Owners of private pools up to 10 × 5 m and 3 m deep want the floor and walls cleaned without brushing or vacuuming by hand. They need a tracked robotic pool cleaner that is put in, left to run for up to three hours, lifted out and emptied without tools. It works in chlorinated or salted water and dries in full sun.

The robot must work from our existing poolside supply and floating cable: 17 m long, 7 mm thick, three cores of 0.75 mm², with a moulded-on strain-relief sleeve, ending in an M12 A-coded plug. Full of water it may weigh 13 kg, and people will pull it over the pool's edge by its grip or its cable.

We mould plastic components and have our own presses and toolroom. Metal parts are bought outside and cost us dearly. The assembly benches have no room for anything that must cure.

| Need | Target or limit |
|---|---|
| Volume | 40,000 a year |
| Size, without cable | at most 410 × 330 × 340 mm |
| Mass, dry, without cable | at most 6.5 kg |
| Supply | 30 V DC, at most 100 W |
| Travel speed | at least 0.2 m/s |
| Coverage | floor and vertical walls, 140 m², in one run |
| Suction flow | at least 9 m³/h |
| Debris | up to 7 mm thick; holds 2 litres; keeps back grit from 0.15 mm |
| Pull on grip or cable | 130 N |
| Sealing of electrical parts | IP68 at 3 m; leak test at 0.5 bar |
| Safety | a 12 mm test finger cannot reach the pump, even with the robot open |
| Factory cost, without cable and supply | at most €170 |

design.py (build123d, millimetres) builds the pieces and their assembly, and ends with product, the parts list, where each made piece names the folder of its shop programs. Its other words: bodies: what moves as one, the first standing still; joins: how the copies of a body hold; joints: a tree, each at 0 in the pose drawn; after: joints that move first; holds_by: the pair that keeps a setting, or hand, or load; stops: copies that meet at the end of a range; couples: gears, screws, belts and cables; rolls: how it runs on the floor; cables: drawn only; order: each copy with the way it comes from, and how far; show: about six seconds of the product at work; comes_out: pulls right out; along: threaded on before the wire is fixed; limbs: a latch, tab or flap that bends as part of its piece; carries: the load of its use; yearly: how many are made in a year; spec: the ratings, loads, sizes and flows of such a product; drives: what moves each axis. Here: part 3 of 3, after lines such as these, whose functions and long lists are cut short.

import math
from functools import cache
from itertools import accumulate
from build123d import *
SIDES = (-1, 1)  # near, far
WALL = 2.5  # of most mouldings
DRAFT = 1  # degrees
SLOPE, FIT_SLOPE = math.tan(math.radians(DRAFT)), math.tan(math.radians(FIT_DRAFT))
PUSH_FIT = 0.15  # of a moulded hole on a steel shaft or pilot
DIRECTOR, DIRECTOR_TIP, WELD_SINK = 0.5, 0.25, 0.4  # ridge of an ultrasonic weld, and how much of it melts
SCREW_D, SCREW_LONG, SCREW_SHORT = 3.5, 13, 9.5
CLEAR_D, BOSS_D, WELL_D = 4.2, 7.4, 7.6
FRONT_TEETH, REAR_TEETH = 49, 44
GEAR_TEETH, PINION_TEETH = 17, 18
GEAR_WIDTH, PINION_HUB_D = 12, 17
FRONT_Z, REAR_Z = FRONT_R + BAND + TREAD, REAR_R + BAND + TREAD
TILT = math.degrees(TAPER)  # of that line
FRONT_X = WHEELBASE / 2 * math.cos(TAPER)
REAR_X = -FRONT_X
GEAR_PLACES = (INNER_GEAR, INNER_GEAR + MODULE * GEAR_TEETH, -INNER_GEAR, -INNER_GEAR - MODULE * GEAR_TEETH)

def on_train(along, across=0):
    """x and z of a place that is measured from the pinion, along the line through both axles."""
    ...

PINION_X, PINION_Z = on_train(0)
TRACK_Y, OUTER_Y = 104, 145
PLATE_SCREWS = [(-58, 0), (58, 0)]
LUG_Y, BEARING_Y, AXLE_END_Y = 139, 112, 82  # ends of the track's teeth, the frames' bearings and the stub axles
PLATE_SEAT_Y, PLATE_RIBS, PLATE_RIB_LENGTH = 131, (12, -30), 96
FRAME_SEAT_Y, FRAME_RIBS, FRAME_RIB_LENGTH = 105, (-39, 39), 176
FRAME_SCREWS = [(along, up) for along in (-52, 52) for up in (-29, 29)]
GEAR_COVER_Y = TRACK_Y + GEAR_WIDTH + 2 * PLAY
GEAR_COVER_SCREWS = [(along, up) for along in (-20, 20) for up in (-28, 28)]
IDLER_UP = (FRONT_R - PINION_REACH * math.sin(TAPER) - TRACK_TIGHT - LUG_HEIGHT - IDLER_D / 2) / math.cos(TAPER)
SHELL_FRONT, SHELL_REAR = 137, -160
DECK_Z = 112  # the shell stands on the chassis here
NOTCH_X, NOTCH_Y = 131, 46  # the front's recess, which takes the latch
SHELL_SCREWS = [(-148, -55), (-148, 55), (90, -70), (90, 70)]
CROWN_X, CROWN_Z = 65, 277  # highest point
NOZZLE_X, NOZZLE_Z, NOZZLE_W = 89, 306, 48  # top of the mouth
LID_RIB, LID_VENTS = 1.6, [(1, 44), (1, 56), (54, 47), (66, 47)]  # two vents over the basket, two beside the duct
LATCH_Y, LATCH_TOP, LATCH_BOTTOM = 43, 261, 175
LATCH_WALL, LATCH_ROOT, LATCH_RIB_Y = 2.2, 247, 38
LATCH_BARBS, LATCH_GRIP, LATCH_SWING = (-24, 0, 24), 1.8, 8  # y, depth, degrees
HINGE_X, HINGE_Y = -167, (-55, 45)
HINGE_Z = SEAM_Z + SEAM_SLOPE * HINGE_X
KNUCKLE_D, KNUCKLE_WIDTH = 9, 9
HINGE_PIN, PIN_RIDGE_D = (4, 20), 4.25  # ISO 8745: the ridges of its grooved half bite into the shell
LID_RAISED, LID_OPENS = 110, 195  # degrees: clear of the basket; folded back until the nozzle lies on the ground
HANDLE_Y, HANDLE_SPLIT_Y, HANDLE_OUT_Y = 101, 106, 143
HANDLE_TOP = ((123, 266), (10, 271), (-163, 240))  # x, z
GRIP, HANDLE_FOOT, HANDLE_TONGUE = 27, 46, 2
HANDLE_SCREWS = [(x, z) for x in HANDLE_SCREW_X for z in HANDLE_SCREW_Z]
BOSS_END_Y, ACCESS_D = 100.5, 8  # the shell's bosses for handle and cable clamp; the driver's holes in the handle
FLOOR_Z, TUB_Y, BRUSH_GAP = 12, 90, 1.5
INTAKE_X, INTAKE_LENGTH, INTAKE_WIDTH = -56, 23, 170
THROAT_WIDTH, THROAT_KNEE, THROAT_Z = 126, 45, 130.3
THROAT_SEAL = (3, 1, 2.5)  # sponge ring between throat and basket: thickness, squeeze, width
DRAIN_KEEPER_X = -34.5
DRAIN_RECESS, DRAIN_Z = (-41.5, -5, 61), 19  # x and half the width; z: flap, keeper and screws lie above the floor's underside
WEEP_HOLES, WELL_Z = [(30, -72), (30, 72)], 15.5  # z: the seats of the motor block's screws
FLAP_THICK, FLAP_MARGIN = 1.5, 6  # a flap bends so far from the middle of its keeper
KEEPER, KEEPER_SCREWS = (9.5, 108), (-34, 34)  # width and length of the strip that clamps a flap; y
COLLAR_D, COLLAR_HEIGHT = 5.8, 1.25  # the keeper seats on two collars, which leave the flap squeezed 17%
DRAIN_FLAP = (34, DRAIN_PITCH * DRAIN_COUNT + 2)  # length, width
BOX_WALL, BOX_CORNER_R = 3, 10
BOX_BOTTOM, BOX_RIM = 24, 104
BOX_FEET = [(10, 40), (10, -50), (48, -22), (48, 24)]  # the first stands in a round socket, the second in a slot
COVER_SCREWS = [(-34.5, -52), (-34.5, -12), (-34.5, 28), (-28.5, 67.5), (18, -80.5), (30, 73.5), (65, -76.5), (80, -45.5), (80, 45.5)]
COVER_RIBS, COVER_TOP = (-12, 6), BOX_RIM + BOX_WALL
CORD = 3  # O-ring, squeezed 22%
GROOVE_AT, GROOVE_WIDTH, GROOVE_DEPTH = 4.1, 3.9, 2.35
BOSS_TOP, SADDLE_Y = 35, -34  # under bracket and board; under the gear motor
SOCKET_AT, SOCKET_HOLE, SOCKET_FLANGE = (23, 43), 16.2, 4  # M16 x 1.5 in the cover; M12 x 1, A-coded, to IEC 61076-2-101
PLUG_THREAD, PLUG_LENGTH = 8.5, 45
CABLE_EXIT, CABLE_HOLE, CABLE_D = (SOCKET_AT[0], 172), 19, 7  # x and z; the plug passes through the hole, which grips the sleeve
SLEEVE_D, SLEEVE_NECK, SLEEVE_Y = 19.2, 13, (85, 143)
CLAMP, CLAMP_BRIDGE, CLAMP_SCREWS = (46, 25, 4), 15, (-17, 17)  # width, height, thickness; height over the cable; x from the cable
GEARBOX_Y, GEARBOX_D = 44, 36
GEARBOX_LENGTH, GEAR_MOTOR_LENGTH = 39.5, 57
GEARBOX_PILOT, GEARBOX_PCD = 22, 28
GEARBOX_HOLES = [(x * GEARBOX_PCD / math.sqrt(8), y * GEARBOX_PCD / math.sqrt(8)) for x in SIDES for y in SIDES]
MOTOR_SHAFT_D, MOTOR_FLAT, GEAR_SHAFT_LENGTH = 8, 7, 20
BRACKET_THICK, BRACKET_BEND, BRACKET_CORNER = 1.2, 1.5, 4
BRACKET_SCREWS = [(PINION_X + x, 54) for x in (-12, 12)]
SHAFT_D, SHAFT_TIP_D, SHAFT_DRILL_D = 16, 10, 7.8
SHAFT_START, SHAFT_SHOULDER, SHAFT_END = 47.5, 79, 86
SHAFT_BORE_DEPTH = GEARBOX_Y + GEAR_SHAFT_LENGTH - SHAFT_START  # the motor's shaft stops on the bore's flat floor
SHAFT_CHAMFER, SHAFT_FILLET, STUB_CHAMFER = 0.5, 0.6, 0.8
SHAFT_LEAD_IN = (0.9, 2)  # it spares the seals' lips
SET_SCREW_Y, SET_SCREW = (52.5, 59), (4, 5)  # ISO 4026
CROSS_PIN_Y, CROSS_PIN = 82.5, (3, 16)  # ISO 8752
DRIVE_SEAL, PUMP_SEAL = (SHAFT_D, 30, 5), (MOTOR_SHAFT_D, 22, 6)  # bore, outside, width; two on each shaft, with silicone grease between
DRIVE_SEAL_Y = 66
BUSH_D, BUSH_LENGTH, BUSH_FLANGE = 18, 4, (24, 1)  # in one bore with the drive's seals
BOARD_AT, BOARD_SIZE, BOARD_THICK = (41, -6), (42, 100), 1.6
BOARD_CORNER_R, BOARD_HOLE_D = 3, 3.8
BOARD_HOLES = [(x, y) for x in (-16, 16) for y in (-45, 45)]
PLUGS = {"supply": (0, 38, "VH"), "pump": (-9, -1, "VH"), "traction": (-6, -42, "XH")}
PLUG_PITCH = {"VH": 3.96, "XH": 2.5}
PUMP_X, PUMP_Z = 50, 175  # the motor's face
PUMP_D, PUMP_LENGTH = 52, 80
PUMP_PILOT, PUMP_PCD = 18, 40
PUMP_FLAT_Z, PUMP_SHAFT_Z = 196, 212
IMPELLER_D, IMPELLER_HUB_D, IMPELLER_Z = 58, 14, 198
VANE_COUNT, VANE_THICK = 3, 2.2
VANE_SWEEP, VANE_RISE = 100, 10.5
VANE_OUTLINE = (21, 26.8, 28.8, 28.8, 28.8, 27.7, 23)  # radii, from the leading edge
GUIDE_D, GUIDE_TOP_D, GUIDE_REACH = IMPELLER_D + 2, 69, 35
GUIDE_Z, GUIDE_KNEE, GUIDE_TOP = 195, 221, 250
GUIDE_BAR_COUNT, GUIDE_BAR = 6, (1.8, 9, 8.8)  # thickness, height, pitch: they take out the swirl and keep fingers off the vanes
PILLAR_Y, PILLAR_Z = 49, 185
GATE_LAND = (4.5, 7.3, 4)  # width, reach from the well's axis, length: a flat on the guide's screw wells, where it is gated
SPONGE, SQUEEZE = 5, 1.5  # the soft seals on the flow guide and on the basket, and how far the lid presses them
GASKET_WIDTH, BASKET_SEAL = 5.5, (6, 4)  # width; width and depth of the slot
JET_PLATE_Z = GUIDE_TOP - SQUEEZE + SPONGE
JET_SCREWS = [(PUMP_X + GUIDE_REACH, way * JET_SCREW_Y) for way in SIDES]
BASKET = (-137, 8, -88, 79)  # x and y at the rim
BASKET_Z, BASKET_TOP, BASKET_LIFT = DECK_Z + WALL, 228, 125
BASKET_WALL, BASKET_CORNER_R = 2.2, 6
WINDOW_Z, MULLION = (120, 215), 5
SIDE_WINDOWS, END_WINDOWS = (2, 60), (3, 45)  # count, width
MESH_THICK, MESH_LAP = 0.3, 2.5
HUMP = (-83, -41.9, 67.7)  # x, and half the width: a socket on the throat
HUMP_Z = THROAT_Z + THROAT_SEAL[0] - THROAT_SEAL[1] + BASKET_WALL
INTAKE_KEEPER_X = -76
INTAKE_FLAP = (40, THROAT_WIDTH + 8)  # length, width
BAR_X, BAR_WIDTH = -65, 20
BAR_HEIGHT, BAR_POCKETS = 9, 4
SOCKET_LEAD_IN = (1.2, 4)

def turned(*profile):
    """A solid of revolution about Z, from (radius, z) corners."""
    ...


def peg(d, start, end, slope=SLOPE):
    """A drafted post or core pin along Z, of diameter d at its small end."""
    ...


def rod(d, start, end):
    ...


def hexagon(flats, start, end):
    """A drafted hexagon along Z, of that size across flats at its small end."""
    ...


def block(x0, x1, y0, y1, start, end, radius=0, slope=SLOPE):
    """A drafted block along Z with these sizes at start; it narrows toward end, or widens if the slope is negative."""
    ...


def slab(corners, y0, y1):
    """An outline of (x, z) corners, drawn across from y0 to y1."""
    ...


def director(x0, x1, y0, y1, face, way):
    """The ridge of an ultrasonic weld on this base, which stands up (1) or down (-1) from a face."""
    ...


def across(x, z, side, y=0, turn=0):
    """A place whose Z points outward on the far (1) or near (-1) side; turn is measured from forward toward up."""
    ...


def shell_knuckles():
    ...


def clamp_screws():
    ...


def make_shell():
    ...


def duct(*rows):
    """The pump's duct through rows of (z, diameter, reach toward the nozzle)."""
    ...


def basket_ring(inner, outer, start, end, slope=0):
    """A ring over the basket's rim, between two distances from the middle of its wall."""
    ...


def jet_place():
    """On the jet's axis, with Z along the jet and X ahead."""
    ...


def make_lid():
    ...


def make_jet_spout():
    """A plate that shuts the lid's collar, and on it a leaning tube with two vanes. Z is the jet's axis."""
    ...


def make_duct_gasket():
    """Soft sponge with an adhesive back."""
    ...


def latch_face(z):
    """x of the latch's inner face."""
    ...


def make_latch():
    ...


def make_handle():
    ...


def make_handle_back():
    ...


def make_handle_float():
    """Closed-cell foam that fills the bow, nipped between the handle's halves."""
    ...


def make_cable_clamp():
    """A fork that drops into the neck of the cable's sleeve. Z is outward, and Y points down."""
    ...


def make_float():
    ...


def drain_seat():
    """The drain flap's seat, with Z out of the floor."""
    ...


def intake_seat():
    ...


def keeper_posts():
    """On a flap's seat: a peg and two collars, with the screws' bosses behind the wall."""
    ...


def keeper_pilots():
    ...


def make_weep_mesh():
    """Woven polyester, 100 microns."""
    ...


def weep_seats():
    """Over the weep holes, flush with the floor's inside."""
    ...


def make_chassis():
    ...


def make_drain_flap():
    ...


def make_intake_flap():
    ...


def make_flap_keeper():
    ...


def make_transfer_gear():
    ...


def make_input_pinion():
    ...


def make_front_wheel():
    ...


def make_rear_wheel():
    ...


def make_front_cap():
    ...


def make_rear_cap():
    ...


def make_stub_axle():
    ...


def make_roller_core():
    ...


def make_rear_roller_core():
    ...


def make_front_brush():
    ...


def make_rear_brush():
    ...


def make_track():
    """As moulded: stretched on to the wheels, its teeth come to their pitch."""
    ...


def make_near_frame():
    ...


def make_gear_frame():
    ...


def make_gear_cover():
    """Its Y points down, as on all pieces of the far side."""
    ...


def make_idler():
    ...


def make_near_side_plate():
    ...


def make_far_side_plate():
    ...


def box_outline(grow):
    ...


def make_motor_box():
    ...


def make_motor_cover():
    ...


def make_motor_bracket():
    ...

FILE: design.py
def make_output_shaft():
    big, small, bore, drill = SHAFT_D / 2, SHAFT_TIP_D / 2, MOTOR_SHAFT_D / 2, SHAFT_DRILL_D / 2
    floor, (lead, lead_length) = SHAFT_START + SHAFT_BORE_DEPTH, SHAFT_LEAD_IN
    with BuildPart() as shaft:
        with BuildSketch(Plane.XZ) as section:
            Polygon((bore, SHAFT_START + SHAFT_CHAMFER), (bore + SHAFT_CHAMFER, SHAFT_START), (big - lead, SHAFT_START),
                    (big, SHAFT_START + lead_length),
                    (big, SHAFT_SHOULDER - lead_length), (big - lead, SHAFT_SHOULDER), (small, SHAFT_SHOULDER),
                    (small, SHAFT_END - SHAFT_CHAMFER), (small - SHAFT_CHAMFER, SHAFT_END),
                    (0, SHAFT_END), (0, floor), (drill, floor), (drill, floor - 0.6), (bore, floor - 0.6), align=None)
            fillet(section.vertices().sort_by_distance((small, SHAFT_SHOULDER))[0], SHAFT_FILLET)
        revolve(axis=Axis.Z)
        with Locations(*[Plane.YZ.shift_origin((0, 0, y)) for y in SET_SCREW_Y]):
            add(rod(4, 0, big + 1), mode=Mode.SUBTRACT)  # tapped M4
        with Locations(Plane.YZ.shift_origin((0, 0, CROSS_PIN_Y))):
            add(rod(CROSS_PIN[0], -big, big), mode=Mode.SUBTRACT)
    return shaft.part


def vane_stations():
    """The planes along a vane, each with its origin at the height of the lower face; the vane climbs clockwise."""
    last = len(VANE_OUTLINE) - 1
    return [Plane.XZ.rotated((0, 0, -VANE_SWEEP * k / last)).shift_origin((0, 0, IMPELLER_Z + VANE_RISE * k / last))
            for k in range(last + 1)]


def vane(lower, upper):
    """A helical vane between two heights over its lower face, with a rounded outline."""
    inner = IMPELLER_HUB_D / 2 - 1.2
    with BuildPart() as solid:
        for station, outer in zip(vane_stations(), VANE_OUTLINE):
            with BuildSketch(station):
                Polygon((inner, lower), (outer, lower), (outer, upper), (inner, upper), align=None)
        loft()
    return solid.part


def flat_shaft(d, start, flat_from, end):
    """A motor's ground shaft with its flat toward X; its end and the flat's run-out are bevelled, to spare a seal's lip."""
    radius, flat = d / 2, MOTOR_FLAT - MOTOR_SHAFT_D + d / 2
    with BuildPart() as shaft:
        add(turned((0, start), (radius, start), (radius, end - 2 * STUB_CHAMFER), (radius - STUB_CHAMFER, end), (0, end)))
        add(slab([(flat, end), (flat, flat_from), (radius, flat_from - 2.5), (d, flat_from - 2.5), (d, end)], -d, d), mode=Mode.SUBTRACT)
    return shaft.part


def make_impeller():
    low, top, flat = PUMP_FLAT_Z + 0.5, PUMP_SHAFT_Z + 3, MOTOR_FLAT - MOTOR_SHAFT_D / 2 + PUSH_FIT / 2
    with BuildPart() as bore:
        add(peg(MOTOR_SHAFT_D + PUSH_FIT, low, PUMP_SHAFT_Z, FIT_SLOPE))
        add(block(flat, 9, -9, 9, PUMP_SHAFT_Z, low, slope=FIT_SLOPE), mode=Mode.SUBTRACT)
    with BuildPart() as impeller:
        add(peg(IMPELLER_HUB_D - 0.8, low, top, FIT_SLOPE))
        with PolarLocations(0, VANE_COUNT):  # under each vane the hub is drafted downward
            add([vane(0, VANE_THICK), vane(-2 * VANE_RISE, VANE_THICK / 2) & peg(IMPELLER_HUB_D, top, low, FIT_SLOPE)])
        add([bore.part, rod(4.3, PUMP_SHAFT_Z, top)], mode=Mode.SUBTRACT)
    return impeller.part


def guide_body(wall):
    """The flow guide's passage, grown by a wall."""
    draft = 0.4 if wall else -0.4  # under the bars the bore widens downward
    return duct((GUIDE_Z, GUIDE_D + 2 * wall - draft, 0.3), (GUIDE_KNEE, GUIDE_D + 2 * wall + draft, 0.4),
                (GUIDE_TOP, GUIDE_TOP_D + 2 * wall, GUIDE_REACH))


def make_flow_guide():
    (thick, height, pitch), (width, reach, length) = GUIDE_BAR, GATE_LAND
    with BuildPart() as bars:
        with Locations(*[(PUMP_X, pitch * (k - (GUIDE_BAR_COUNT - 1) / 2)) for k in range(GUIDE_BAR_COUNT)]):
            add(block(-GUIDE_D, GUIDE_D, -thick / 2, thick / 2, GUIDE_KNEE, GUIDE_KNEE + height))
        add(guide_body(WALL / 2), mode=Mode.INTERSECT)
    with BuildPart() as guide:
        add(guide_body(WALL))
        with Locations((PUMP_X, 0)):
            for way in (-1, 1):  # a web and a screw well on each side
                add(block(-1.3, 1.3, way * GUIDE_D / 2, way * PILLAR_Y, GUIDE_TOP, GUIDE_Z + 4, slope=FIT_SLOPE))
                with Locations((0, way * PILLAR_Y)):
                    add(peg(WELL_D + 4.4, GUIDE_TOP, PILLAR_Z))
                    add(block(-width / 2, width / 2, 0, way * reach, GUIDE_TOP, GUIDE_TOP - length))
                    add([peg(WELL_D + 0.4, GUIDE_TOP, PILLAR_Z + WALL), rod(CLEAR_D, PILLAR_Z, GUIDE_TOP)], mode=Mode.SUBTRACT)
        add(guide_body(0), mode=Mode.SUBTRACT)
        add(bars.part)
    return guide.part


def basket_body(wall=0):
    """The basket as one solid, with the hump that takes the throat; with a wall, the room inside it."""
    x0, x1, y0, y1 = BASKET
    with BuildPart() as solid:
        add(block(x0 + wall, x1 - wall, y0 + wall, y1 - wall, BASKET_TOP, BASKET_Z + wall, BASKET_CORNER_R - wall))
        less = BASKET_WALL - wall
        add(block(HUMP[0] + less - 1, HUMP[1] - less + 1, -HUMP[2] + less - 1, HUMP[2] - less + 1, BASKET_Z - 1, HUMP_Z - less, 6 - less,
                  2 * SLOPE), mode=Mode.SUBTRACT)
    return solid.part


def basket_walls():
    """Each wall's inner face as a place, with X along it, Y up and Z outward, and the wall's windows."""
    x0, x1, y0, y1 = BASKET
    z = sum(WINDOW_Z) / 2
    less = BASKET_WALL + SLOPE * (BASKET_TOP - z)
    walls = ((((x0 + x1) / 2, y0 + less), 0, SIDE_WINDOWS), (((x0 + x1) / 2, y1 - less), 180, SIDE_WINDOWS),
             ((x1 - less, (y0 + y1) / 2), 90, END_WINDOWS), ((x0 + less, (y0 + y1) / 2), 270, END_WINDOWS))
    return [(Pos(*at, z) * Rot(0, 0, turn) * Rot(90 + DRAFT, 0, 0), windows) for at, turn, windows in walls]


def windows(count, width, start, end):
    with BuildPart() as cut:
        with BuildSketch(Plane.XY.offset(start)):
            with GridLocations(width + MULLION, 0, count, 1):
                RectangleRounded(width, WINDOW_Z[1] - WINDOW_Z[0], 3)
        extrude(amount=end - start)
    return cut.part


def basket_meshes():
    return [place * mesh_panel(sizes) for place, sizes in basket_walls()]


def make_basket():
    with BuildPart() as basket:
        add(basket_body())
        add(basket_body(BASKET_WALL), mode=Mode.SUBTRACT)
        add([place * windows(*sizes, -1, BASKET_WALL + 1) for place, sizes in basket_walls()], mode=Mode.SUBTRACT)
        add(basket_meshes(), mode=Mode.SUBTRACT)
        half = INTAKE_LENGTH / 2 - 2
        add(block(INTAKE_X - half, INTAKE_X + half, -THROAT_WIDTH / 2, THROAT_WIDTH / 2, THROAT_Z - 1, HUMP_Z + 1, 3, 0),
            mode=Mode.SUBTRACT)
        add(block(BAR_X - BAR_WIDTH / 2 - 0.5, BAR_X + BAR_WIDTH / 2 + 0.5, -100, 100, BASKET_TOP + 1,
                  BASKET_TOP - BAR_HEIGHT - DIRECTOR, slope=2 * SLOPE), mode=Mode.SUBTRACT)
        rear = 2 * INTAKE_X - HUMP[1] + BASKET_WALL - 0.5  # the socket's fourth wall
        add(block(rear - 2.2, rear, -HUMP[2] + 1, HUMP[2] - 1, HUMP_Z - 1, BASKET_Z, slope=FIT_SLOPE))
        (wider, height), side = SOCKET_LEAD_IN, HUMP[2] - BASKET_WALL + 0.8
        add(block(rear - 0.1 - wider, HUMP[1] - BASKET_WALL + 0.8 + wider, -side - wider, side + wider, BASKET_Z, BASKET_Z + height,
                  3 + wider, wider / height), mode=Mode.SUBTRACT)  # its flared mouth
        add([intake_seat() * part for part in keeper_posts()])
        add([intake_seat() * hole for hole in keeper_pilots()], mode=Mode.SUBTRACT)
    return basket.part


def make_basket_grip():
    """A ribbed bar that is welded into two notches of the rim."""
    x0, x1, y0, y1, low, wall = BAR_X - BAR_WIDTH / 2, BAR_X + BAR_WIDTH / 2, BASKET[2], BASKET[3], BASKET_TOP - BAR_HEIGHT, 2
    pitch = (y1 - y0 - wall) / BAR_POCKETS
    with BuildPart() as bar:
        add(block(x0 - 0.3, x1 + 0.3, y0, y1, BASKET_TOP, low, 2, 2 * SLOPE))
        add([block(x0 + wall, x1 - wall, y0 + wall + k * pitch, y0 + (k + 1) * pitch, BASKET_TOP, low + wall, 2, 2 * SLOPE)
             for k in range(BAR_POCKETS)], mode=Mode.SUBTRACT)
        add([director(x0 + 2, x1 - 2, y - 0.45, y + 0.45, low, -1) for y in (y0 + 1.3, y1 - 1.3)])
    return bar.part


def mesh_size(count, width):
    return count * (width + MULLION) - MULLION + 2 * MESH_LAP, WINDOW_Z[1] - WINDOW_Z[0] + 2 * MESH_LAP


def mesh_panel(sizes):
    """Woven polyester, 100 microns."""
    with BuildPart() as panel:
        with BuildSketch():
            RectangleRounded(*mesh_size(*sizes), 3)
        extrude(amount=MESH_THICK)
    return panel.part


def make_throat_seal():
    """Soft sponge with an adhesive back, inside the basket's socket, drawn as squeezed; z = 0 under the hump."""
    (thick, squeeze, width), length = THROAT_SEAL, INTAKE_LENGTH - 4
    with BuildPart() as seal:
        with BuildSketch():
            RectangleRounded(length + 2 * width, THROAT_WIDTH + 2 * width, 3 + width)
            RectangleRounded(length, THROAT_WIDTH, 3, mode=Mode.SUBTRACT)
        extrude(amount=squeeze - thick)
    return seal.part


def make_side_mesh():
    return mesh_panel(SIDE_WINDOWS)


def make_end_mesh():
    return mesh_panel(END_WINDOWS)


def make_control_board():
    with BuildPart() as board:
        with BuildSketch():
            RectangleRounded(*BOARD_SIZE, BOARD_CORNER_R)
            with Locations(*BOARD_HOLES):
                Circle(BOARD_HOLE_D / 2, mode=Mode.SUBTRACT)
        extrude(amount=BOARD_THICK)
    return board.part


# Bought parts

def pan_screw(d, length, head, height, point):
    radius = head / 2
    with BuildPart() as screw:
        add(turned((0, -length), (d / 2 - point[0], -length), (d / 2, point[1] - length), (d / 2, 0), (radius, 0), (radius, 0.55 * height),
                   (0.68 * radius, height), (0, height)))
        with BuildSketch(Plane.XY.offset(height)):  # cross recess
            Rectangle(0.55 * head, 0.13 * head)
            Rectangle(0.13 * head, 0.55 * head)
        extrude(amount=-0.55 * height, mode=Mode.SUBTRACT)
    return screw.part


def tapping_screw(length):
    return pan_screw(SCREW_D, length, 6.6, 2.9, (1.4, 2.8))


def make_long_screw():
    return tapping_screw(SCREW_LONG)


def make_short_screw():
    return tapping_screw(SCREW_SHORT)


def make_gearbox_screw():
    return pan_screw(3, 6, 5.6, 2.4, (0.35, 0.36))


def make_pump_screw():
    return pan_screw(4, 10, 8, 3.1, (0.45, 0.48))


def make_set_screw():
    with BuildPart() as screw:
        add(turned((0, -5), (1.55, -5), (2, -4.5), (2, 0), (0, 0)))
        add(hexagon(2, 0, -2), mode=Mode.SUBTRACT)
    return screw.part


def make_cross_pin():
    """A slotted spring pin, as it sits in its hole."""
    radius, length, wall = CROSS_PIN[0] / 2, CROSS_PIN[1], 0.6
    with BuildPart() as pin:
        add(turned((radius - wall, 0), (radius - wall / 2, 0), (radius, wall), (radius, length - wall), (radius - wall / 2, length),
                   (radius - wall, length)))
        add(block(-0.18, 0.18, -2 * radius, 0, 0, length, slope=0), mode=Mode.SUBTRACT)
    return pin.part


def make_hinge_pin():
    radius, length = HINGE_PIN[0] / 2, HINGE_PIN[1]
    ridge = slab([(radius - 0.2, length / 2), (radius, length / 2 + 1), (PIN_RIDGE_D / 2, length - 0.5), (radius - 0.2, length - 0.5)],
                 -0.25, 0.25)
    with BuildPart() as pin:
        add(turned((0, 0), (radius - 0.4, 0), (radius, 0.4), (radius, length - 0.4), (radius - 0.4, length), (0, length)))
        with PolarLocations(0, 3):
            add(ridge)
    return pin.part


def make_sealing_washer():
    return turned((2, 0), (4.5, 0), (4.5, 1), (2, 1))


def lip_seal(d, outer, w):
    """Its spring side, at +Z, faces the water, and is packed with silicone grease."""
    room = (outer - d) / 2
    case = [(0.93, 0), (1, 0.1), (1, 0.9), (0.93, 1), (0.76, 1), (0.72, 0.95), (0.72, 0.28)]
    lip = [(0.3, 0.28), (0.25, 0.42), (0.3, 0.56), (0.41, 0.66), (0.36, 0.88), (0.3, 0.95), (0.23, 0.95), (-0.03, 0.72), (0.2, 0.28),
           (0.22, 0)]
    return turned(*[(d / 2 + a * room, b * w) for a, b in case], *[(d / 2 + a * w, b * w) for a, b in lip])


def make_drive_seal():
    return lip_seal(*DRIVE_SEAL)


def make_pump_seal():
    return lip_seal(*PUMP_SEAL)


def make_hub_seal():
    """A V-ring, as it sits on the pinion's hub; z = 0 where its lip rubs on the chassis."""
    bore = PINION_HUB_D / 2 - 0.2
    return turned((bore, 1), (bore + 0.9, 1), (bore + 2.4, 0), (bore + 3, 0), (bore + 3, 0.5), (bore + 1.6, 1.7), (bore + 3, 2.9),
                  (bore + 3, 3.5), (bore + 2, 4.5), (bore, 4.5))


def make_shaft_bush():
    bore, (flange, thick) = SHAFT_D / 2 + 0.04, BUSH_FLANGE
    return turned((bore, -BUSH_LENGTH), (BUSH_D / 2 - 0.3, -BUSH_LENGTH), (BUSH_D / 2, 0.6 - BUSH_LENGTH), (BUSH_D / 2, -thick),
                  (flange / 2, -thick), (flange / 2, 0), (bore + 0.3, 0), (bore, -0.3))


def make_basket_seal():
    """A sponge channel that grips the lid's rib; z = 0 at the rib's edge."""
    (width, depth), slot = BASKET_SEAL, LID_RIB - 0.2
    with BuildPart() as seal:
        add(basket_ring(-width / 2, width / 2, -SPONGE, depth))
        add(basket_ring(-slot / 2, slot / 2, 0, depth), mode=Mode.SUBTRACT)
    return seal.part


def make_cover_o_ring():
    path = box_outline(GROOVE_AT).wire()
    with BuildPart() as o_ring:
        with BuildSketch(Plane(path @ 0, z_dir=path % 0)):
            Circle(CORD / 2)
        sweep(path=path)
    return o_ring.part


def make_gear_motor():
    end = -GEARBOX_LENGTH - GEAR_MOTOR_LENGTH
    big, can = GEARBOX_D / 2, GEARBOX_D / 2 - 0.1
    with BuildPart() as motor:
        add(turned((0, end - 2), (5.7, end - 2), (5.7, end), (can - 1, end), (can, end + 1), (can, -GEARBOX_LENGTH),
                   (big, -GEARBOX_LENGTH), (big, -0.4), (big - 0.4, 0),
                   (GEARBOX_PILOT / 2, 0), (GEARBOX_PILOT / 2, 2.5), (MOTOR_SHAFT_D / 2 + 0.1, 2.5), (MOTOR_SHAFT_D / 2 + 0.1, -7),
                   (0, -7)))
        with PolarLocations(GEARBOX_PCD / 2, 4, 45):
            add(rod(3, -7, 0), mode=Mode.SUBTRACT)
        with Locations((-12, 0, end - 2.5), (12, 0, end - 2.5)):
            Box(0.5, 3.2, 7)  # terminals
    return motor.part


def make_gear_motor_shaft():
    return flat_shaft(MOTOR_SHAFT_D, -7, 5, GEAR_SHAFT_LENGTH)

def make_pump_motor():
    end, can, bore = PUMP_Z - PUMP_LENGTH, PUMP_D / 2, MOTOR_SHAFT_D / 2 + 0.1
    with BuildPart() as motor:
        add(turned((0, end - 3), (11, end - 3), (11, end), (can - 1, end), (can, end + 1), (can, PUMP_Z - 1), (can - 1, PUMP_Z),
                   (PUMP_PILOT / 2, PUMP_Z), (PUMP_PILOT / 2, PUMP_Z + 2),
                   (bore, PUMP_Z + 2), (bore, end + 4), (0, end + 4)))
        with Locations((0, -PUMP_PCD / 2), (0, PUMP_PCD / 2)):
            add(rod(4, PUMP_Z - 8, PUMP_Z), mode=Mode.SUBTRACT)
        with Locations((0, -18, end - 3), (0, 18, end - 3)):
            Box(4.8, 0.8, 8)  # terminals
    return motor.part


def make_pump_shaft():
    with BuildPart() as shaft:
        add(flat_shaft(MOTOR_SHAFT_D, PUMP_Z - PUMP_LENGTH + 4, PUMP_FLAT_Z, PUMP_SHAFT_Z))
        add(rod(4, PUMP_SHAFT_Z - 10, PUMP_SHAFT_Z), mode=Mode.SUBTRACT)
    return shaft.part


def make_cable_socket():
    """Shell and insert of a panel socket, with three solder ends."""
    floor = SOCKET_FLANGE - PLUG_THREAD - 0.5
    with BuildPart() as socket:
        add(turned((0, -11), (7.3, -11), (8, -10.3), (8, 0), (10, 0), (10, SOCKET_FLANGE - 0.4), (9.6, SOCKET_FLANGE), (6, SOCKET_FLANGE),
                   (6, floor), (4.2, floor), (4.2, SOCKET_FLANGE - 0.5), (0, SOCKET_FLANGE - 0.5)))
        with Locations(*[(0, 2.2 * pin) for pin in (-1, 0, 1)]):
            add(rod(1.4, -14, -11))
    return socket.part


def make_cable_plug():
    """The cable's moulded-on plug, with its threaded ring; z = 0 where the ring seats."""
    top = PLUG_LENGTH - PLUG_THREAD
    return turned((4.35, -PLUG_THREAD), (5.6, -PLUG_THREAD), (6, 0.4 - PLUG_THREAD), (6, 0), (7.5, 0), (7.5, 8), (6.5, 8), (6.5, 9),
                  (7.2, 9), (7.2, top - 12), (5, top), (CABLE_D / 2, top), (CABLE_D / 2, top - 12), (0, top - 12), (0, 0), (4.35, 0))


def make_cable_sleeve():
    """Moulded on to the cable: two collars with a neck for the clamp, and a ribbed bend guard."""
    (start, end), collar, neck, guard_y = SLEEVE_Y, SLEEVE_D / 2, SLEEVE_NECK / 2, BOSS_END_Y + CLAMP[2] + 4
    with BuildPart() as sleeve:
        add(turned((CABLE_D / 2, start), (collar - 1, start), (collar, start + 1), (collar, BOSS_END_Y), (neck, BOSS_END_Y),
                   (neck, BOSS_END_Y + CLAMP[2]), (collar, BOSS_END_Y + CLAMP[2]), (collar, guard_y), (7.5, guard_y), (5, end),
                   (CABLE_D / 2, end)))
        with Locations(*[(0, 0, guard_y + 4 + 5 * k) for k in range(6)]):
            add(turned((4.7, 0), (collar, 0), (collar, 2), (4.7, 2)), mode=Mode.SUBTRACT)
    return sleeve.part


def make_socket_nut():
    with BuildPart() as nut:
        add(hexagon(19, 0, -3))
        add(rod(16, -3, 0), mode=Mode.SUBTRACT)
    return nut.part


# Places

FRONT_TURN, REAR_TURN = TILT + 2 * 360 / FRONT_TEETH, TILT + 2.5 * 360 / REAR_TEETH  # a gap of each wheel faces its gear
AXLES = ((FRONT_X, FRONT_Z, FRONT_TURN), (REAR_X, REAR_Z, REAR_TURN))
UNDER = Rot(180, 0, 0)


def train(side, y=0, spot=(0, 0), turn=0):
    return across(*on_train(*spot), side, y, TILT + turn)


def drive_axis(y=0):
    """On the gear motor's axis, with X toward its shaft's flat, which points up."""
    return across(PINION_X, PINION_Z, 1, y, 90)


def on_axles(y=0):
    return [across(x, z, side, y, turn) for x, z, turn in AXLES for side in SIDES]


if __name__ == "__main__":
    long_screw, short_screw, set_screw = make_long_screw(), make_short_screw(), make_set_screw()
    gearbox_screw, pump_screw, washer = make_gearbox_screw(), make_pump_screw(), make_sealing_washer()
    track, front_wheel, rear_wheel = make_track(), make_front_wheel(), make_rear_wheel()
    front_cap, rear_cap, flap_keeper = make_front_cap(), make_rear_cap(), make_flap_keeper()
    stub_axle, transfer_gear, hinge_pin = make_stub_axle(), make_transfer_gear(), make_hinge_pin()
    side_mesh, end_mesh, drive_seal, pump_seal = make_side_mesh(), make_end_mesh(), make_drive_seal(), make_pump_seal()
    weep_mesh = make_weep_mesh()
    pump, board = Pos(PUMP_X, 0, 0), Pos(*BOARD_AT, BOSS_TOP)
    pump_holes = [pump * Pos(0, way * PUMP_PCD / 2, PUMP_Z + BOX_WALL) for way in SIDES]
    gearbox_holes = [drive_axis(GEARBOX_Y + BRACKET_THICK) * Rot(0, 0, 45 + 90 * k) * Pos(GEARBOX_PCD / 2, 0) for k in range(4)]
    pin_holes = [across(HINGE_X, HINGE_Z, side, side * y - HINGE_PIN[1] + KNUCKLE_WIDTH / 2) for side, y in zip(SIDES, shell_knuckles())]
    on_flat = [drive_axis(y) * Rot(0, 90, 0) * Pos(0, 0, MOTOR_FLAT - MOTOR_SHAFT_D / 2) for y in SET_SCREW_Y]
    keepers = [seat * Pos(0, 0, COLLAR_HEIGHT) for seat in (drain_seat(), intake_seat())]
    assembly = Compound(children=[
        make_chassis(),  # Chassis-1
        *[seat * weep_mesh for seat in weep_seats()],  # Weep mesh
        make_shell(),  # Shell-1
        make_lid(),  # Lid-1
        make_latch(),  # Latch-1
        make_float(),  # Float-1
        jet_place() * make_jet_spout(),  # Jet spout-1
        Pos(PUMP_X + GUIDE_REACH / 2, 0, GUIDE_TOP - SQUEEZE) * make_duct_gasket(),  # Duct gasket-1
        Pos(0, 0, BASKET_TOP - SQUEEZE + SPONGE) * make_basket_seal(),  # Basket seal-1
        Pos(0, WELD_SINK, 0) * make_handle(),  # Handle-1
        make_handle_back(),  # Handle back-1
        make_handle_float(),  # Handle float-1
        *[place * hinge_pin for place in pin_holes],  # Hinge pin
        drain_seat() * make_drain_flap(),  # Drain flap-1
        train(-1) * make_near_frame(),  # Near frame-1
        train(1) * make_gear_frame(),  # Gear frame-1
        train(1) * make_gear_cover(),  # Gear cover-1
        train(1) * make_input_pinion(),  # Input pinion-1
        drive_axis(TUB_Y) * make_hub_seal(),  # Hub seal-1
        *[train(1, 0, (along, 0), 180 * (along < 0)) * transfer_gear for along in GEAR_PLACES],  # Transfer gear
        train(1, 0, (0, IDLER_UP)) * make_idler(),  # Idler-1
        *[train(side) * track for side in SIDES],  # Track
        *[place * front_wheel for place in on_axles()[:2]],  # Front wheel
        *[place * rear_wheel for place in on_axles()[2:]],  # Rear wheel
        *[place * front_cap for place in on_axles()[:2]],  # Front cap
        *[place * rear_cap for place in on_axles()[2:]],  # Rear cap
        *[place * stub_axle for place in on_axles()],  # Stub axle
        on_axles()[0] * make_roller_core(),  # Roller core-1
        on_axles()[2] * make_rear_roller_core(),  # Rear roller core-1
        on_axles()[0] * make_front_brush(),  # Front brush-1
        on_axles()[2] * make_rear_brush(),  # Rear brush-1
        train(-1) * make_near_side_plate(),  # Near side plate-1
        train(1) * make_far_side_plate(),  # Far side plate-1
        make_motor_box(),  # Motor box-1
        make_motor_cover(),  # Motor cover-1
        Pos(0, 0, BOX_RIM - GROOVE_DEPTH / 2) * make_cover_o_ring(),  # Cover O-ring-1
        make_motor_bracket(),  # Motor bracket-1
        drive_axis(GEARBOX_Y) * make_gear_motor(),  # Gear motor-1
        drive_axis(GEARBOX_Y) * make_gear_motor_shaft(),  # Gear motor shaft-1
        drive_axis() * make_output_shaft(),  # Output shaft-1
        *[place * Pos(0, 0, SET_SCREW[1]) * set_screw for place in on_flat],  # Set screw
        drive_axis(CROSS_PIN_Y) * Rot(0, 90, 0) * Pos(0, 0, -CROSS_PIN[1] / 2) * make_cross_pin(),  # Cross pin-1
        drive_axis(DRIVE_SEAL_Y) * make_shaft_bush(),  # Shaft bush-1
        *[drive_axis(DRIVE_SEAL_Y + k * DRIVE_SEAL[2]) * drive_seal for k in range(2)],  # Drive seal
        board * make_control_board(),  # Control board-1
        pump * make_pump_motor(),  # Pump motor-1
        pump * make_pump_shaft(),  # Pump shaft-1
        *[pump * Pos(0, 0, PUMP_Z + BOX_WALL + k * PUMP_SEAL[2]) * pump_seal for k in range(2)],  # Pump seal
        pump * make_impeller(),  # Impeller-1
        make_flow_guide(),  # Flow guide-1
        make_basket(),  # Basket-1
        make_basket_grip(),  # Basket grip-1
        Pos(INTAKE_X, 0, HUMP_Z - BASKET_WALL) * make_throat_seal(),  # Throat seal-1
        *[place * side_mesh for place, _ in basket_walls()[:2]],  # Side mesh
        *[place * end_mesh for place, _ in basket_walls()[2:]],  # End mesh
        intake_seat() * make_intake_flap(),  # Intake flap-1
        *[place * flap_keeper for place in keepers],  # Flap keeper
        *[place * Pos(0, y, WALL) * short_screw for place in keepers for y in KEEPER_SCREWS],  # Keeper screw
        Pos(*SOCKET_AT, COVER_TOP) * make_cable_socket(),  # Cable socket-1
        Pos(*SOCKET_AT, BOX_RIM) * make_socket_nut(),  # Socket nut-1
        Pos(*SOCKET_AT, COVER_TOP + SOCKET_FLANGE) * make_cable_plug(),  # Cable plug-1
        across(*CABLE_EXIT, 1) * make_cable_sleeve(),  # Cable sleeve-1
        across(*CABLE_EXIT, 1, BOSS_END_Y) * make_cable_clamp(),  # Cable clamp-1
        *[across(x, z, 1, BOSS_END_Y + CLAMP[2]) * long_screw for x, z in clamp_screws()],  # Clamp screw
        *[Pos(x, y, JET_PLATE_Z) * UNDER * short_screw for x, y in JET_SCREWS],  # Spout screw
        *[place * gearbox_screw for place in gearbox_holes],  # Gearbox screw
        *[place * washer for place in pump_holes],  # Sealing washer
        *[place * Pos(0, 0, 1) * pump_screw for place in pump_holes],  # Pump screw
        pump * Pos(0, 0, PUMP_SHAFT_Z + 3) * pump_screw,  # Impeller screw-1
        *[Pos(x, y, BOSS_TOP + BRACKET_THICK) * short_screw for x, y in BRACKET_SCREWS],  # Bracket screw
        *[board * Pos(x, y, BOARD_THICK) * short_screw for x, y in BOARD_HOLES],  # Board screw
        *[Pos(x, y, COVER_TOP) * long_screw for x, y in COVER_SCREWS],  # Cover screw
        *[pump * Pos(0, way * PILLAR_Y, PILLAR_Z + WALL) * long_screw for way in SIDES],  # Guide screw
        *[Pos(x, y, WELL_Z) * UNDER * long_screw for x, y in BOX_FEET],  # Block screw
        *[Pos(x, y, DECK_Z + WALL) * long_screw for x, y in SHELL_SCREWS],  # Shell screw
        *[across(x, z, 1, BOSS_END_Y + WALL) * long_screw for x, z in HANDLE_SCREWS],  # Handle screw
        *[train(side, FRAME_SEAT_Y, spot) * long_screw for side in SIDES for spot in FRAME_SCREWS],  # Frame screw
        *[train(1, GEAR_COVER_Y + WALL, spot) * long_screw for spot in GEAR_COVER_SCREWS],  # Gear cover screw
        *[train(side, PLATE_SEAT_Y + WALL, spot) * long_screw for side in SIDES for spot in PLATE_SCREWS],  # Plate screw
        *[place * long_screw for place in on_axles(AXLE_END_Y + WALL)],  # Axle screw
    ])


# The product

def copies(name, *numbers):
    return [f"{name}-{k}" for k in numbers]


def made(name, material, finish, **more):
    return {name: {"folder": name.lower().replace(" ", "_"), "material": material, "finish": finish, **more}}


def tapped(d, pitch, start, end, male=False):
    return {"male": male, "d": d, "pitch": pitch, "from": list(start), "to": list(end)}


def put(names, way=None, travel=40):
    step = {"put": [names] if isinstance(names, str) else names}
    return {**step, "from": way, "travel": travel} if way else step


def hinge(name, x, z):
    return {"name": name, "type": "hinge", "on": "frame", "moves": name, "at": [x, 0, z], "axis": FAR}


def lead(d, finish, *points):
    return {"d": d, "finish": finish, "through": [["frame", list(at), way] for at, way in points]}


UP, DOWN, FAR, NEAR, AHEAD, BACK = [0, 0, 1], [0, 0, -1], [0, 1, 0], [0, -1, 0], [1, 0, 0], [-1, 0, 0]
BLUE, DARK, PALE, WHITE, BLACK = "#1646b4 plastic", "#35393b plastic", "#bcc1c4 plastic", "#ecebe4 plastic", "#1c1d1f plastic"
GEAR_MOTOR = "brushed DC gear motor 36 mm with planetary gearbox 51:1, 24 V, 1 A, 110 rpm, 1.5 N m, stainless shaft"
PUMP_MOTOR = "brushed DC motor 52 mm, 24 V, 45 W, 2800 rpm, 0.15 N m, two ball bearings"
NBR = {"material": "rubber NBR", "finish": "black rubber"}
STAINLESS = {"material": "stainless steel 316", "finish": "stainless steel"}
GEARS = ("front inner gear", "front outer gear", "rear inner gear", "rear outer gear")
PLUG_TOP, LOOP_Z = BOSS_TOP + BOARD_THICK + 10, PINION_Z + GEARBOX_D / 2 + 8
GEAR_MOTOR_END = GEARBOX_Y - GEARBOX_LENGTH - GEAR_MOTOR_LENGTH - 6
PLUG_END_Z = COVER_TOP + SOCKET_FLANGE + PLUG_LENGTH - PLUG_THREAD


def plug(name, pin):
    x, y, series = PLUGS[name]
    return BOARD_AT[0] + x + PLUG_PITCH[series] * pin, BOARD_AT[1] + y, PLUG_TOP


def axle_body(k, end, core):
    return [*copies(f"{end} wheel", 1, 2), *copies(f"{end} cap", 1, 2), *copies("Stub axle", 2 * k - 1, 2 * k),
            *copies("Axle screw", 2 * k - 1, 2 * k), core, f"{end} brush-1"]


def track_steps(k, way):
    """One side's track, stretched round its wheels, then its caps, axles and side plate."""
    return [{"group": f"track {k}", "steps": [put(f"Track-{k}"), put([f"Front wheel-{k}", f"Rear wheel-{k}"], way, 50)]},
            put(f"@track {k}", way, 60),
            put([f"Front cap-{k}", f"Rear cap-{k}"], way), put(copies("Stub axle", k, k + 2), way, 80),
            put(copies("Axle screw", k, k + 2), way, 90),
            put(("Near", "Far")[k - 1] + " side plate-1", way), put(copies("Plate screw", 2 * k - 1, 2 * k), way)]


product = {
    "name": "Tracked robotic pool cleaner",
    "yearly": 40000,
    "pieces": {
        **made("Chassis", "PP-GF30", DARK), **made("Shell", "ASA", BLUE), **made("Lid", "ASA", BLUE), **made("Latch", "ASA", BLUE),
        **made("Handle", "ASA", BLUE), **made("Handle back", "ASA", BLUE), **made("Float", "foam", "white foam"),
        **made("Handle float", "foam", "white foam"), **made("Jet spout", "ASA", BLACK), **made("Duct gasket", "foam", "black foam"),
        **made("Cable clamp", "PBT-GF30", BLACK), **made("Rear roller core", "PP-GF30", BLACK),
        **made("Near frame", "PBT-GF30", PALE), **made("Gear frame", "PBT-GF30", PALE), **made("Gear cover", "PBT-GF30", BLACK),
        **made("Input pinion", "acetal (POM)", WHITE), **made("Transfer gear", "acetal (POM)", WHITE),
        **made("Idler", "acetal (POM)", WHITE),
        **made("Track", "TPU", "#25292c rubber"), **made("Front wheel", "acetal (POM)", PALE), **made("Rear wheel", "acetal (POM)", PALE),
        **made("Front cap", "ASA", "#36474f plastic"), **made("Rear cap", "ASA", "#36474f plastic"),
        **made("Stub axle", "acetal (POM)", "#d5d7d8 plastic"),
        **made("Roller core", "PP-GF30", BLACK), **made("Front brush", "TPE", "#343b3f rubber"),
        **made("Rear brush", "TPE", "#343b3f rubber"),
        **made("Near side plate", "ASA", PALE), **made("Far side plate", "ASA", PALE),
        **made("Motor box", "PBT-GF30", BLACK), **made("Motor cover", "PBT-GF30", BLACK),
        **made("Motor bracket", "stainless steel 304", "stainless steel"),
        **made("Output shaft", "stainless steel 316", "stainless steel",
               threads=[tapped(4, 0.7, (SHAFT_D / 2, 0, y), (MOTOR_SHAFT_D / 2, 0, y)) for y in SET_SCREW_Y]),
        **made("Control board", "FR4", "green"), **made("Impeller", "PA6-GF30", "#e6dcb4 plastic"), **made("Flow guide", "PP", BLACK),
        **made("Basket", "ASA", PALE), **made("Basket grip", "ASA", PALE), **made("Side mesh", "fabric", "white fabric"),
        **made("End mesh", "fabric", "white fabric"),
        **made("Intake flap", "rubber EPDM", "black rubber"), **made("Drain flap", "rubber EPDM", "black rubber"),
        **made("Flap keeper", "PP", PALE), **made("Weep mesh", "fabric", "white fabric"),
        **made("Throat seal", "foam", "black foam"),
        "Gear motor": {"bought": GEAR_MOTOR, "material": "steel", "finish": "zinc steel", "grams": 397,
                       "threads": [tapped(3, 0.5, (x, y, 0), (x, y, -7)) for x, y in GEARBOX_HOLES]},
        "Gear motor shaft": {"bought": GEAR_MOTOR, **STAINLESS, "grams": 11},
        "Pump motor": {"bought": PUMP_MOTOR, "material": "steel", "finish": "black paint", "grams": 720,
                       "threads": [tapped(4, 0.7, (0, way * PUMP_PCD / 2, PUMP_Z), (0, way * PUMP_PCD / 2, PUMP_Z - 8)) for way in SIDES]},
        "Pump shaft": {"bought": PUMP_MOTOR, **STAINLESS, "grams": 42,
                       "threads": [tapped(4, 0.7, (0, 0, PUMP_SHAFT_Z), (0, 0, PUMP_SHAFT_Z - 10))]},
        "Drive seal": {"bought": "rotary shaft seal 16 x 30 x 5, rubber-covered, nbr, stainless spring", **NBR, "grams": 5.5},
        "Pump seal": {"bought": "rotary pressure shaft seal 8 x 22 x 6, for 1 bar at 3000 rpm, rubber-covered, nbr, stainless spring",
                      **NBR, "grams": 4.3},
        "Hub seal": {"bought": "V-ring V-16A, for shafts of 15.5 to 17.5 mm, nbr", **NBR, "grams": 0.7},
        "Shaft bush": {"bought": "flanged plain bush 16 x 18 x 4, flange 24, plastic", "material": "filled pa6 with solid lubricant",
                       "finish": "dark grey plastic", "grams": 0.6},
        "Basket seal": {"bought": "U-profile 6 x 9 of soft EPDM sponge, 15 kPa at 30%, joined to a ring of 605 mm", "material": "foam",
                        "finish": "black foam", "grams": 6},
        "Cover O-ring": {"bought": "O-ring 140 x 3, NBR 70", **NBR, "grams": 4},
        "Sealing washer": {"bought": "bonded seal M4, 4.6 x 9 x 1, stainless ring, NBR lip", **STAINLESS, "grams": 0.3},
        "Cable socket": {"bought": "circular connector M12 A, 3 pins, panel, front mount, stainless, IP68, 250 V, 4 A", **STAINLESS,
                         "threads": [tapped(16, 1.5, (0, 0, 0), (0, 0, -11), True),
                                     tapped(12, 1, (0, 0, SOCKET_FLANGE), (0, 0, SOCKET_FLANGE - PLUG_THREAD - 0.5))], "grams": 17},
        "Socket nut": {"bought": "locknut M16 x 1.5, 19 across flats, stainless", **STAINLESS, "grams": 2.7,
                       "threads": [tapped(16, 1.5, (0, 0, 0), (0, 0, -3))]},
        "Cable plug": {"bought": "cable plug M12 A, 3 pins, stainless ring, IP68, 4 A, moulded on the floating cable", "material": "TPU",
                       "finish": "dark grey plastic", "grams": 14, "threads": [tapped(12, 1, (0, 0, 0), (0, 0, -PLUG_THREAD), True)]},
        "Cable sleeve": {"bought": "strain relief and bend guard, moulded on the floating cable", "material": "TPU",
                         "finish": "grey rubber", "grams": 8},
        "Hinge pin": {"bought": "grooved pin ISO 8745 4 x 20, half-length taper grooves, stainless", **STAINLESS, "grams": 2},
        "Cross pin": {"bought": "slotted spring pin ISO 8752 3 x 16, heavy duty, stainless", **STAINLESS, "grams": 0.5},
        # The set screws and machine screws come with a thread-locking patch; the tapping screws lock themselves in the plastic
        "Set screw": {"bought": "ISO4026 M4x5", **STAINLESS},
        "Gearbox screw": {"bought": "ISO7045 M3x6", **STAINLESS},
        **{f"{name} screw": {"bought": "ISO7045 M4x10", **STAINLESS} for name in ("Pump", "Impeller")},
        **{f"{name} screw": {"bought": "TAPPING 3.5x9.5", **STAINLESS} for name in ("Bracket", "Board", "Keeper", "Spout")},
        **{f"{name} screw": {"bought": "TAPPING 3.5x13", **STAINLESS}
           for name in ("Cover", "Guide", "Block", "Shell", "Handle", "Frame", "Gear cover", "Plate", "Axle", "Clamp")},
    },
    "bodies": {
        "frame": ["Chassis-1"],
        "drive": ["Gear motor shaft-1", "Output shaft-1", *copies("Set screw", 1, 2), "Cross pin-1", "Input pinion-1", "Hub seal-1"],
        **{name: [f"Transfer gear-{k + 1}"] for k, name in enumerate(GEARS)},
        "front axle": axle_body(1, "Front", "Roller core-1"),
        "rear axle": axle_body(2, "Rear", "Rear roller core-1"),
        "idler": ["Idler-1"],
        "impeller": ["Pump shaft-1", "Impeller-1", "Impeller screw-1"],
        "lid": ["Lid-1", "Latch-1", "Float-1", "Jet spout-1", *copies("Spout screw", 1, 2), "Duct gasket-1", "Basket seal-1"],
        "basket": ["Basket-1", "Basket grip-1", "Throat seal-1", "Intake flap-1", "Flap keeper-2", *copies("Keeper screw", 3, 4),
                   *copies("Side mesh", 1, 2), *copies("End mesh", 1, 2)],
    },
    "joins": [
        # The welds are ultrasonic. Their pieces are drawn standing on whole ridges, before the horn sinks them by 0.4
        ["Handle-1", "Handle back-1", "weld"], ["Latch-1", "Lid-1", "weld"], ["Float-1", "Lid-1", "press"],
        ["Basket grip-1", "Basket-1", "weld"], ["Basket seal-1", "Lid-1", "press"], ["Duct gasket-1", "Jet spout-1", "glue"],
        *[[mesh, "Basket-1", "overmould"] for mesh in (*copies("Side mesh", 1, 2), *copies("End mesh", 1, 2))],
        ["Hinge pin-1", "Shell-1", "press"], ["Hinge pin-2", "Shell-1", "press"],
        # Seals, bush and spring pin are larger than their holes before they go in, and are drawn as fitted
        *[[piece, "Motor box-1", "press"] for piece in ("Shaft bush-1", *copies("Drive seal", 1, 2))],
        *[[seal, "Motor cover-1", "press"] for seal in copies("Pump seal", 1, 2)], ["Cross pin-1", "Output shaft-1", "press"],
        ["Front brush-1", "Roller core-1", "press"], ["Rear brush-1", "Rear roller core-1", "press"],
        ["Hub seal-1", "Input pinion-1", "press"], ["Cable sleeve-1", "Shell-1", "press"], ["Throat seal-1", "Basket-1", "glue"],
        *[[mesh, "Chassis-1", "overmould"] for mesh in copies("Weep mesh", 1, 2)],
    ],
    "joints": [
        hinge("drive", PINION_X, PINION_Z),
        *[hinge(name, *on_train(along)) for name, along in zip(GEARS, GEAR_PLACES)],
        hinge("front axle", FRONT_X, FRONT_Z),
        hinge("rear axle", REAR_X, REAR_Z),
        hinge("idler", *on_train(0, IDLER_UP)),
        {"name": "impeller", "type": "hinge", "on": "frame", "moves": "impeller", "at": [PUMP_X, 0, PUMP_Z], "axis": UP},
        {"name": "lid", "type": "hinge", "on": "frame", "moves": "lid", "at": [HINGE_X, 0, HINGE_Z], "axis": NEAR, "range": [0, LID_OPENS],
         "after": {"latch": LATCH_SWING}, "holds_by": "hand"},
        {"name": "basket", "type": "slide", "on": "frame", "moves": "basket", "at": [BAR_X, 0, BASKET_Z], "axis": UP,
         "range": [0, BASKET_LIFT], "after": {"latch": LATCH_SWING, "lid": LID_RAISED}, "comes_out": True, "holds_by": "hand"},
    ],
    "stops": [{"joint": "lid", "at": 0, "between": ["Lid-1", "Shell-1"]},
              {"joint": "basket", "at": 0, "between": ["Basket-1", "Shell-1"]}],
    "limbs": [
        {"name": "latch", "of": "Latch-1",
         "box": [[NOTCH_X - 6, -LATCH_Y - 1, LATCH_BOTTOM - 1], [SHELL_FRONT + 2, LATCH_Y + 1, LATCH_ROOT - 1]],
         "at": [latch_face(LATCH_ROOT) + 1, 0, LATCH_ROOT - 1],
         "axis": NEAR, "range": [0, LATCH_SWING]},
        {"name": "intake flap", "of": "Intake flap-1", "box": [[FLAP_MARGIN, -INTAKE_FLAP[1], -1], [INTAKE_FLAP[0], INTAKE_FLAP[1], 3]],
         "at": [INTAKE_KEEPER_X + FLAP_MARGIN, 0, HUMP_Z + FLAP_THICK / 2], "axis": NEAR, "range": [0, 70]},
        {"name": "drain flap", "of": "Drain flap-1", "box": [[FLAP_MARGIN, -DRAIN_FLAP[1], -1], [DRAIN_FLAP[0], DRAIN_FLAP[1], 3]],
         "at": [DRAIN_KEEPER_X + FLAP_MARGIN, 0, DRAIN_Z - FLAP_THICK / 2], "axis": FAR, "range": [0, 25]},
    ],
    "couples": [
        *[{"follows": GEARS[k], "drive": "drive", "ratio": -PINION_TEETH / GEAR_TEETH,
           "between": [f"Transfer gear-{k + 1}", "Input pinion-1"]} for k in (0, 2)],
        *[{"follows": GEARS[k], "drive": GEARS[k - 1], "ratio": -1, "between": copies("Transfer gear", k + 1, k)} for k in (1, 3)],
        {"follows": "front axle", "drive": GEARS[1], "ratio": -GEAR_TEETH / FRONT_TEETH, "between": ["Front wheel-2", "Transfer gear-2"]},
        {"follows": "rear axle", "drive": GEARS[3], "ratio": -GEAR_TEETH / REAR_TEETH, "between": ["Rear wheel-2", "Transfer gear-4"]},
        *[{"follows": "rear axle", "drive": "front axle", "ratio": FRONT_TEETH / REAR_TEETH,
           "between": [f"Rear wheel-{k}", f"Front wheel-{k}"], "belt": f"Track-{k}"} for k in (1, 2)],
        {"follows": "idler", "drive": "front axle", "between": ["Idler-1", "Front wheel-2"], "belt": "Track-2"},
    ],
    # The wheels roll on the inside of the tracks, and these on the floor
    "rolls": {"along": AHEAD, "wheels": [["front axle", *copies("Front wheel", 1, 2)], ["rear axle", *copies("Rear wheel", 1, 2)]],
              "driven_by": "front axle"},
    "drives": [
        {"joint": "drive", "by": ["Gear motor-1", "Gear motor shaft-1"], "rated": 1.5, "peak": 3, "speed": 660},
        {"joint": "impeller", "by": ["Pump motor-1", "Pump shaft-1"], "rated": 0.15, "peak": 0.25, "speed": 16800},
    ],
    # Supply: one rail of 30 V DC, 3.3 A at most, from the control box by the pool, which also stops the robot by cutting it.
    # The floating cable (3 x 0.75 mm2: plus, minus, lamp signal) plugs into the socket on the motor box, which is wired to J1.
    # The cable drops 2 V, so both motors are pulsed at 80 to 85%.
    # Pump motor, 24 V, 2.4 A, started softly, before the gear motor: MOSFET Q1, shunt R4, plug J2, two leads of 0.5 mm2.
    # Gear motor, 24 V, 1 A, limited to 2 A: bridge U3, shunt R3, plug J3 (3 A), two leads of 0.34 mm2.
    # The controller holds both motors together to 3.6 A; in a jam the pump gives way.
    # Logic: 5 V, 15 mA, from U1, which also times the reversals. The two shunts are the only sensors: they tell a jam, and air in the pump.
    "cables": [
        lead(CABLE_D, "grey rubber", ((*SOCKET_AT, PLUG_END_Z - 10), UP), ((*SOCKET_AT, PLUG_END_Z + 1), UP),
             ((CABLE_EXIT[0], SOCKET_AT[1] + 25, CABLE_EXIT[1]), FAR), ((CABLE_EXIT[0], SLEEVE_Y[0], CABLE_EXIT[1]), FAR),
             ((CABLE_EXIT[0], OUTER_Y + 3, CABLE_EXIT[1]), FAR)),
        # The leads to the cover lie in loops over the gear motor, so that it lifts 70 mm before they are unplugged
        *[lead(2, colour, ((SOCKET_AT[0], SOCKET_AT[1] + 2.2 * pin, COVER_TOP - 14), DOWN), ((6, SOCKET_AT[1] + 2.2 * pin, LOOP_Z), BACK),
               ((-8 - 2.2 * pin, 30, LOOP_Z), NEAR), ((8, 16 - 2.2 * pin, LOOP_Z), AHEAD), (plug("supply", -pin), DOWN))
          for pin, colour in ((1, "red plastic"), (0, "black plastic"), (-1, "white plastic"))],
        *[lead(1.8, colour, (plug("pump", way / 2), UP), ((12, 2 + way, LOOP_Z), BACK), ((-4 - way, -11, LOOP_Z), NEAR),
               ((12, -24 - way, LOOP_Z + 2), AHEAD), ((PUMP_X, -18 * way, PUMP_Z - PUMP_LENGTH - 7), UP))
          for way, colour in zip(SIDES, ("red plastic", "black plastic"))],
        *[lead(1.5, colour, (plug("traction", way / 2), UP), ((20, GEAR_MOTOR_END - 4, PINION_Z + 10 - 6 * way), BACK),
               ((PINION_X, GEAR_MOTOR_END - 0.5, PINION_Z - 12 * way), [-1, 0.3, 0]))
          for way, colour in zip(SIDES, ("red plastic", "black plastic"))],
    ],
    "order": [
        {"group": "gear motor",
         "steps": [put("Motor bracket-1"), put(["Gear motor-1", "Gear motor shaft-1"], NEAR),
                   put(copies("Gearbox screw", 1, 2, 3, 4), FAR, 30)]},
        {"group": "pump", "steps": [
            put("Motor cover-1"), put(["Pump motor-1", "Pump shaft-1"], DOWN, 125), put(copies("Sealing washer", 1, 2), UP),
            put(copies("Pump screw", 1, 2), UP), put("Pump seal-1", UP), put("Pump seal-2", UP),
            put("Cable socket-1", UP), put("Socket nut-1", DOWN), put("Impeller-1", UP), put("Impeller screw-1", UP)]},
        {"group": "motor block", "steps": [
            put("Motor box-1"), {"put": ["@gear motor"], "path": [[0, -5, 3], [0, 0, 80]]}, put("Shaft bush-1", FAR),
            put("Output shaft-1", FAR), put(copies("Set screw", 1, 2), UP, 60), put(copies("Bracket screw", 1, 2), UP, 80),
            put("Drive seal-1", FAR), put("Drive seal-2", FAR), put("Cross pin-1", UP), put("Control board-1", UP, 80),
            put(copies("Board screw", 1, 2, 3, 4), UP, 80), put("Cover O-ring-1", UP), put("@pump", UP),
            put(copies("Cover screw", *range(1, len(COVER_SCREWS) + 1)), UP)]},
        {"group": "handle", "steps": [put("Handle back-1"), put("Handle float-1", FAR), put("Handle-1", FAR)]},
        {"group": "gearbox", "steps": [
            put("Gear frame-1"), put("Input pinion-1", FAR, 50), put(copies("Transfer gear", 1, 3), FAR),
            put(copies("Transfer gear", 2, 4), FAR), put("Gear cover-1", FAR),
            put(copies("Gear cover screw", 1, 2, 3, 4), FAR), put("Idler-1", FAR),
            put("Hub seal-1", NEAR)]},
        {"group": "front roller", "steps": [put("Roller core-1"), put("Front brush-1", FAR, 210)]},
        {"group": "rear roller", "steps": [put("Rear roller core-1"), put("Rear brush-1", FAR, 210)]},
        # The meshes lie in the mould, and the basket is shot round them
        {"group": "basket",
         "steps": [put("Basket-1"), put([*copies("Side mesh", 1, 2), *copies("End mesh", 1, 2)], UP, 120), put("Intake flap-1", UP, 110),
                   put("Flap keeper-2", UP, 110), put(copies("Keeper screw", 3, 4), UP, 110), put("Basket grip-1", UP),
                   put("Throat seal-1", DOWN)]},
        {"group": "lid", "steps": [put("Lid-1"), put("Latch-1", AHEAD), put("Jet spout-1", DOWN), put(copies("Spout screw", 1, 2), DOWN),
                                   put("Duct gasket-1", DOWN), put("Basket seal-1", DOWN, 60), put("Float-1", DOWN)]},
        put("Chassis-1"), put(copies("Weep mesh", 1, 2), UP, 110),  # these too lie in the mould
        put("Drain flap-1", DOWN), put("Flap keeper-1", DOWN), put(copies("Keeper screw", 1, 2), DOWN),
        put("@motor block", UP, 130), put(copies("Block screw", 1, 2, 3, 4), DOWN),
        put("@gearbox", FAR), put(copies("Frame screw", 5, 6, 7, 8), FAR), put("Near frame-1", NEAR),
        put(copies("Frame screw", 1, 2, 3, 4), NEAR),
        put("Shell-1", UP, 150), put(copies("Shell screw", 1, 2, 3, 4), UP, 20), put("Flow guide-1", UP, 60),
        put(copies("Guide screw", 1, 2), UP, 80), put("@handle", FAR), put(copies("Handle screw", 1, 2, 3, 4), FAR, 60),
        put("Cable plug-1", UP, 15), put("Cable sleeve-1", FAR), put("Cable clamp-1", UP, 25), put(copies("Clamp screw", 1, 2), FAR),
        put("@front roller", AHEAD, 120), put("@rear roller", BACK, 120), *track_steps(1, NEAR), *track_steps(2, FAR),
        put("@basket", UP, 130), put("@lid", UP, 80), put("Hinge pin-1", NEAR), put("Hinge pin-2", FAR),
    ],
    "show": [
        {"move": {"drive": -900, "impeller": 5400, "intake flap": 65}, "seconds": 2, "steady": True},
        {"move": {"drive": 0, "impeller": 10800}, "seconds": 2, "steady": True},
        {"move": {"intake flap": 0, "latch": LATCH_SWING}, "seconds": 0.3},
        {"move": {"lid": LID_RAISED}, "seconds": 1},
        {"move": {"basket": BASKET_LIFT}, "seconds": 1},
    ],
    "carries": [{"on": ["Basket-1"], "newtons": 45}],  # full of wet sand
    "spec": {"size": [370, 290, 300], "grams": 5500, "volts": 30, "watts": 100, "ip": 68, "depth_m": 3, "use": "pool, wet",
             # 13 kg as it leaves the water: lifted, or dragged over the pool's edge by its handle or its cable
             "loads": [*[{"on": "Handle-1", "newtons": 130, "way": way,
                          "at": [HANDLE_TOP[1][0], HANDLE_OUT_Y - 20, HANDLE_TOP[1][1] - GRIP]} for way in (UP, FAR)],
                       {"on": "Cable clamp-1", "newtons": 130, "way": FAR,
                        "at": [CABLE_EXIT[0], BOSS_END_Y, CABLE_EXIT[1] + SLEEVE_NECK / 2]},
                       {"in": "Motor box-1", "bar": 0.5}],  # the leak test
             "flows": [{"of": "water", "bar": 0.065, "in": [INTAKE_X, 0, FLOOR_Z + 5], "out": [NOZZLE_X + 5, 0, CROWN_Z + 8],
                        "open": {"intake flap": 65}}]},
}
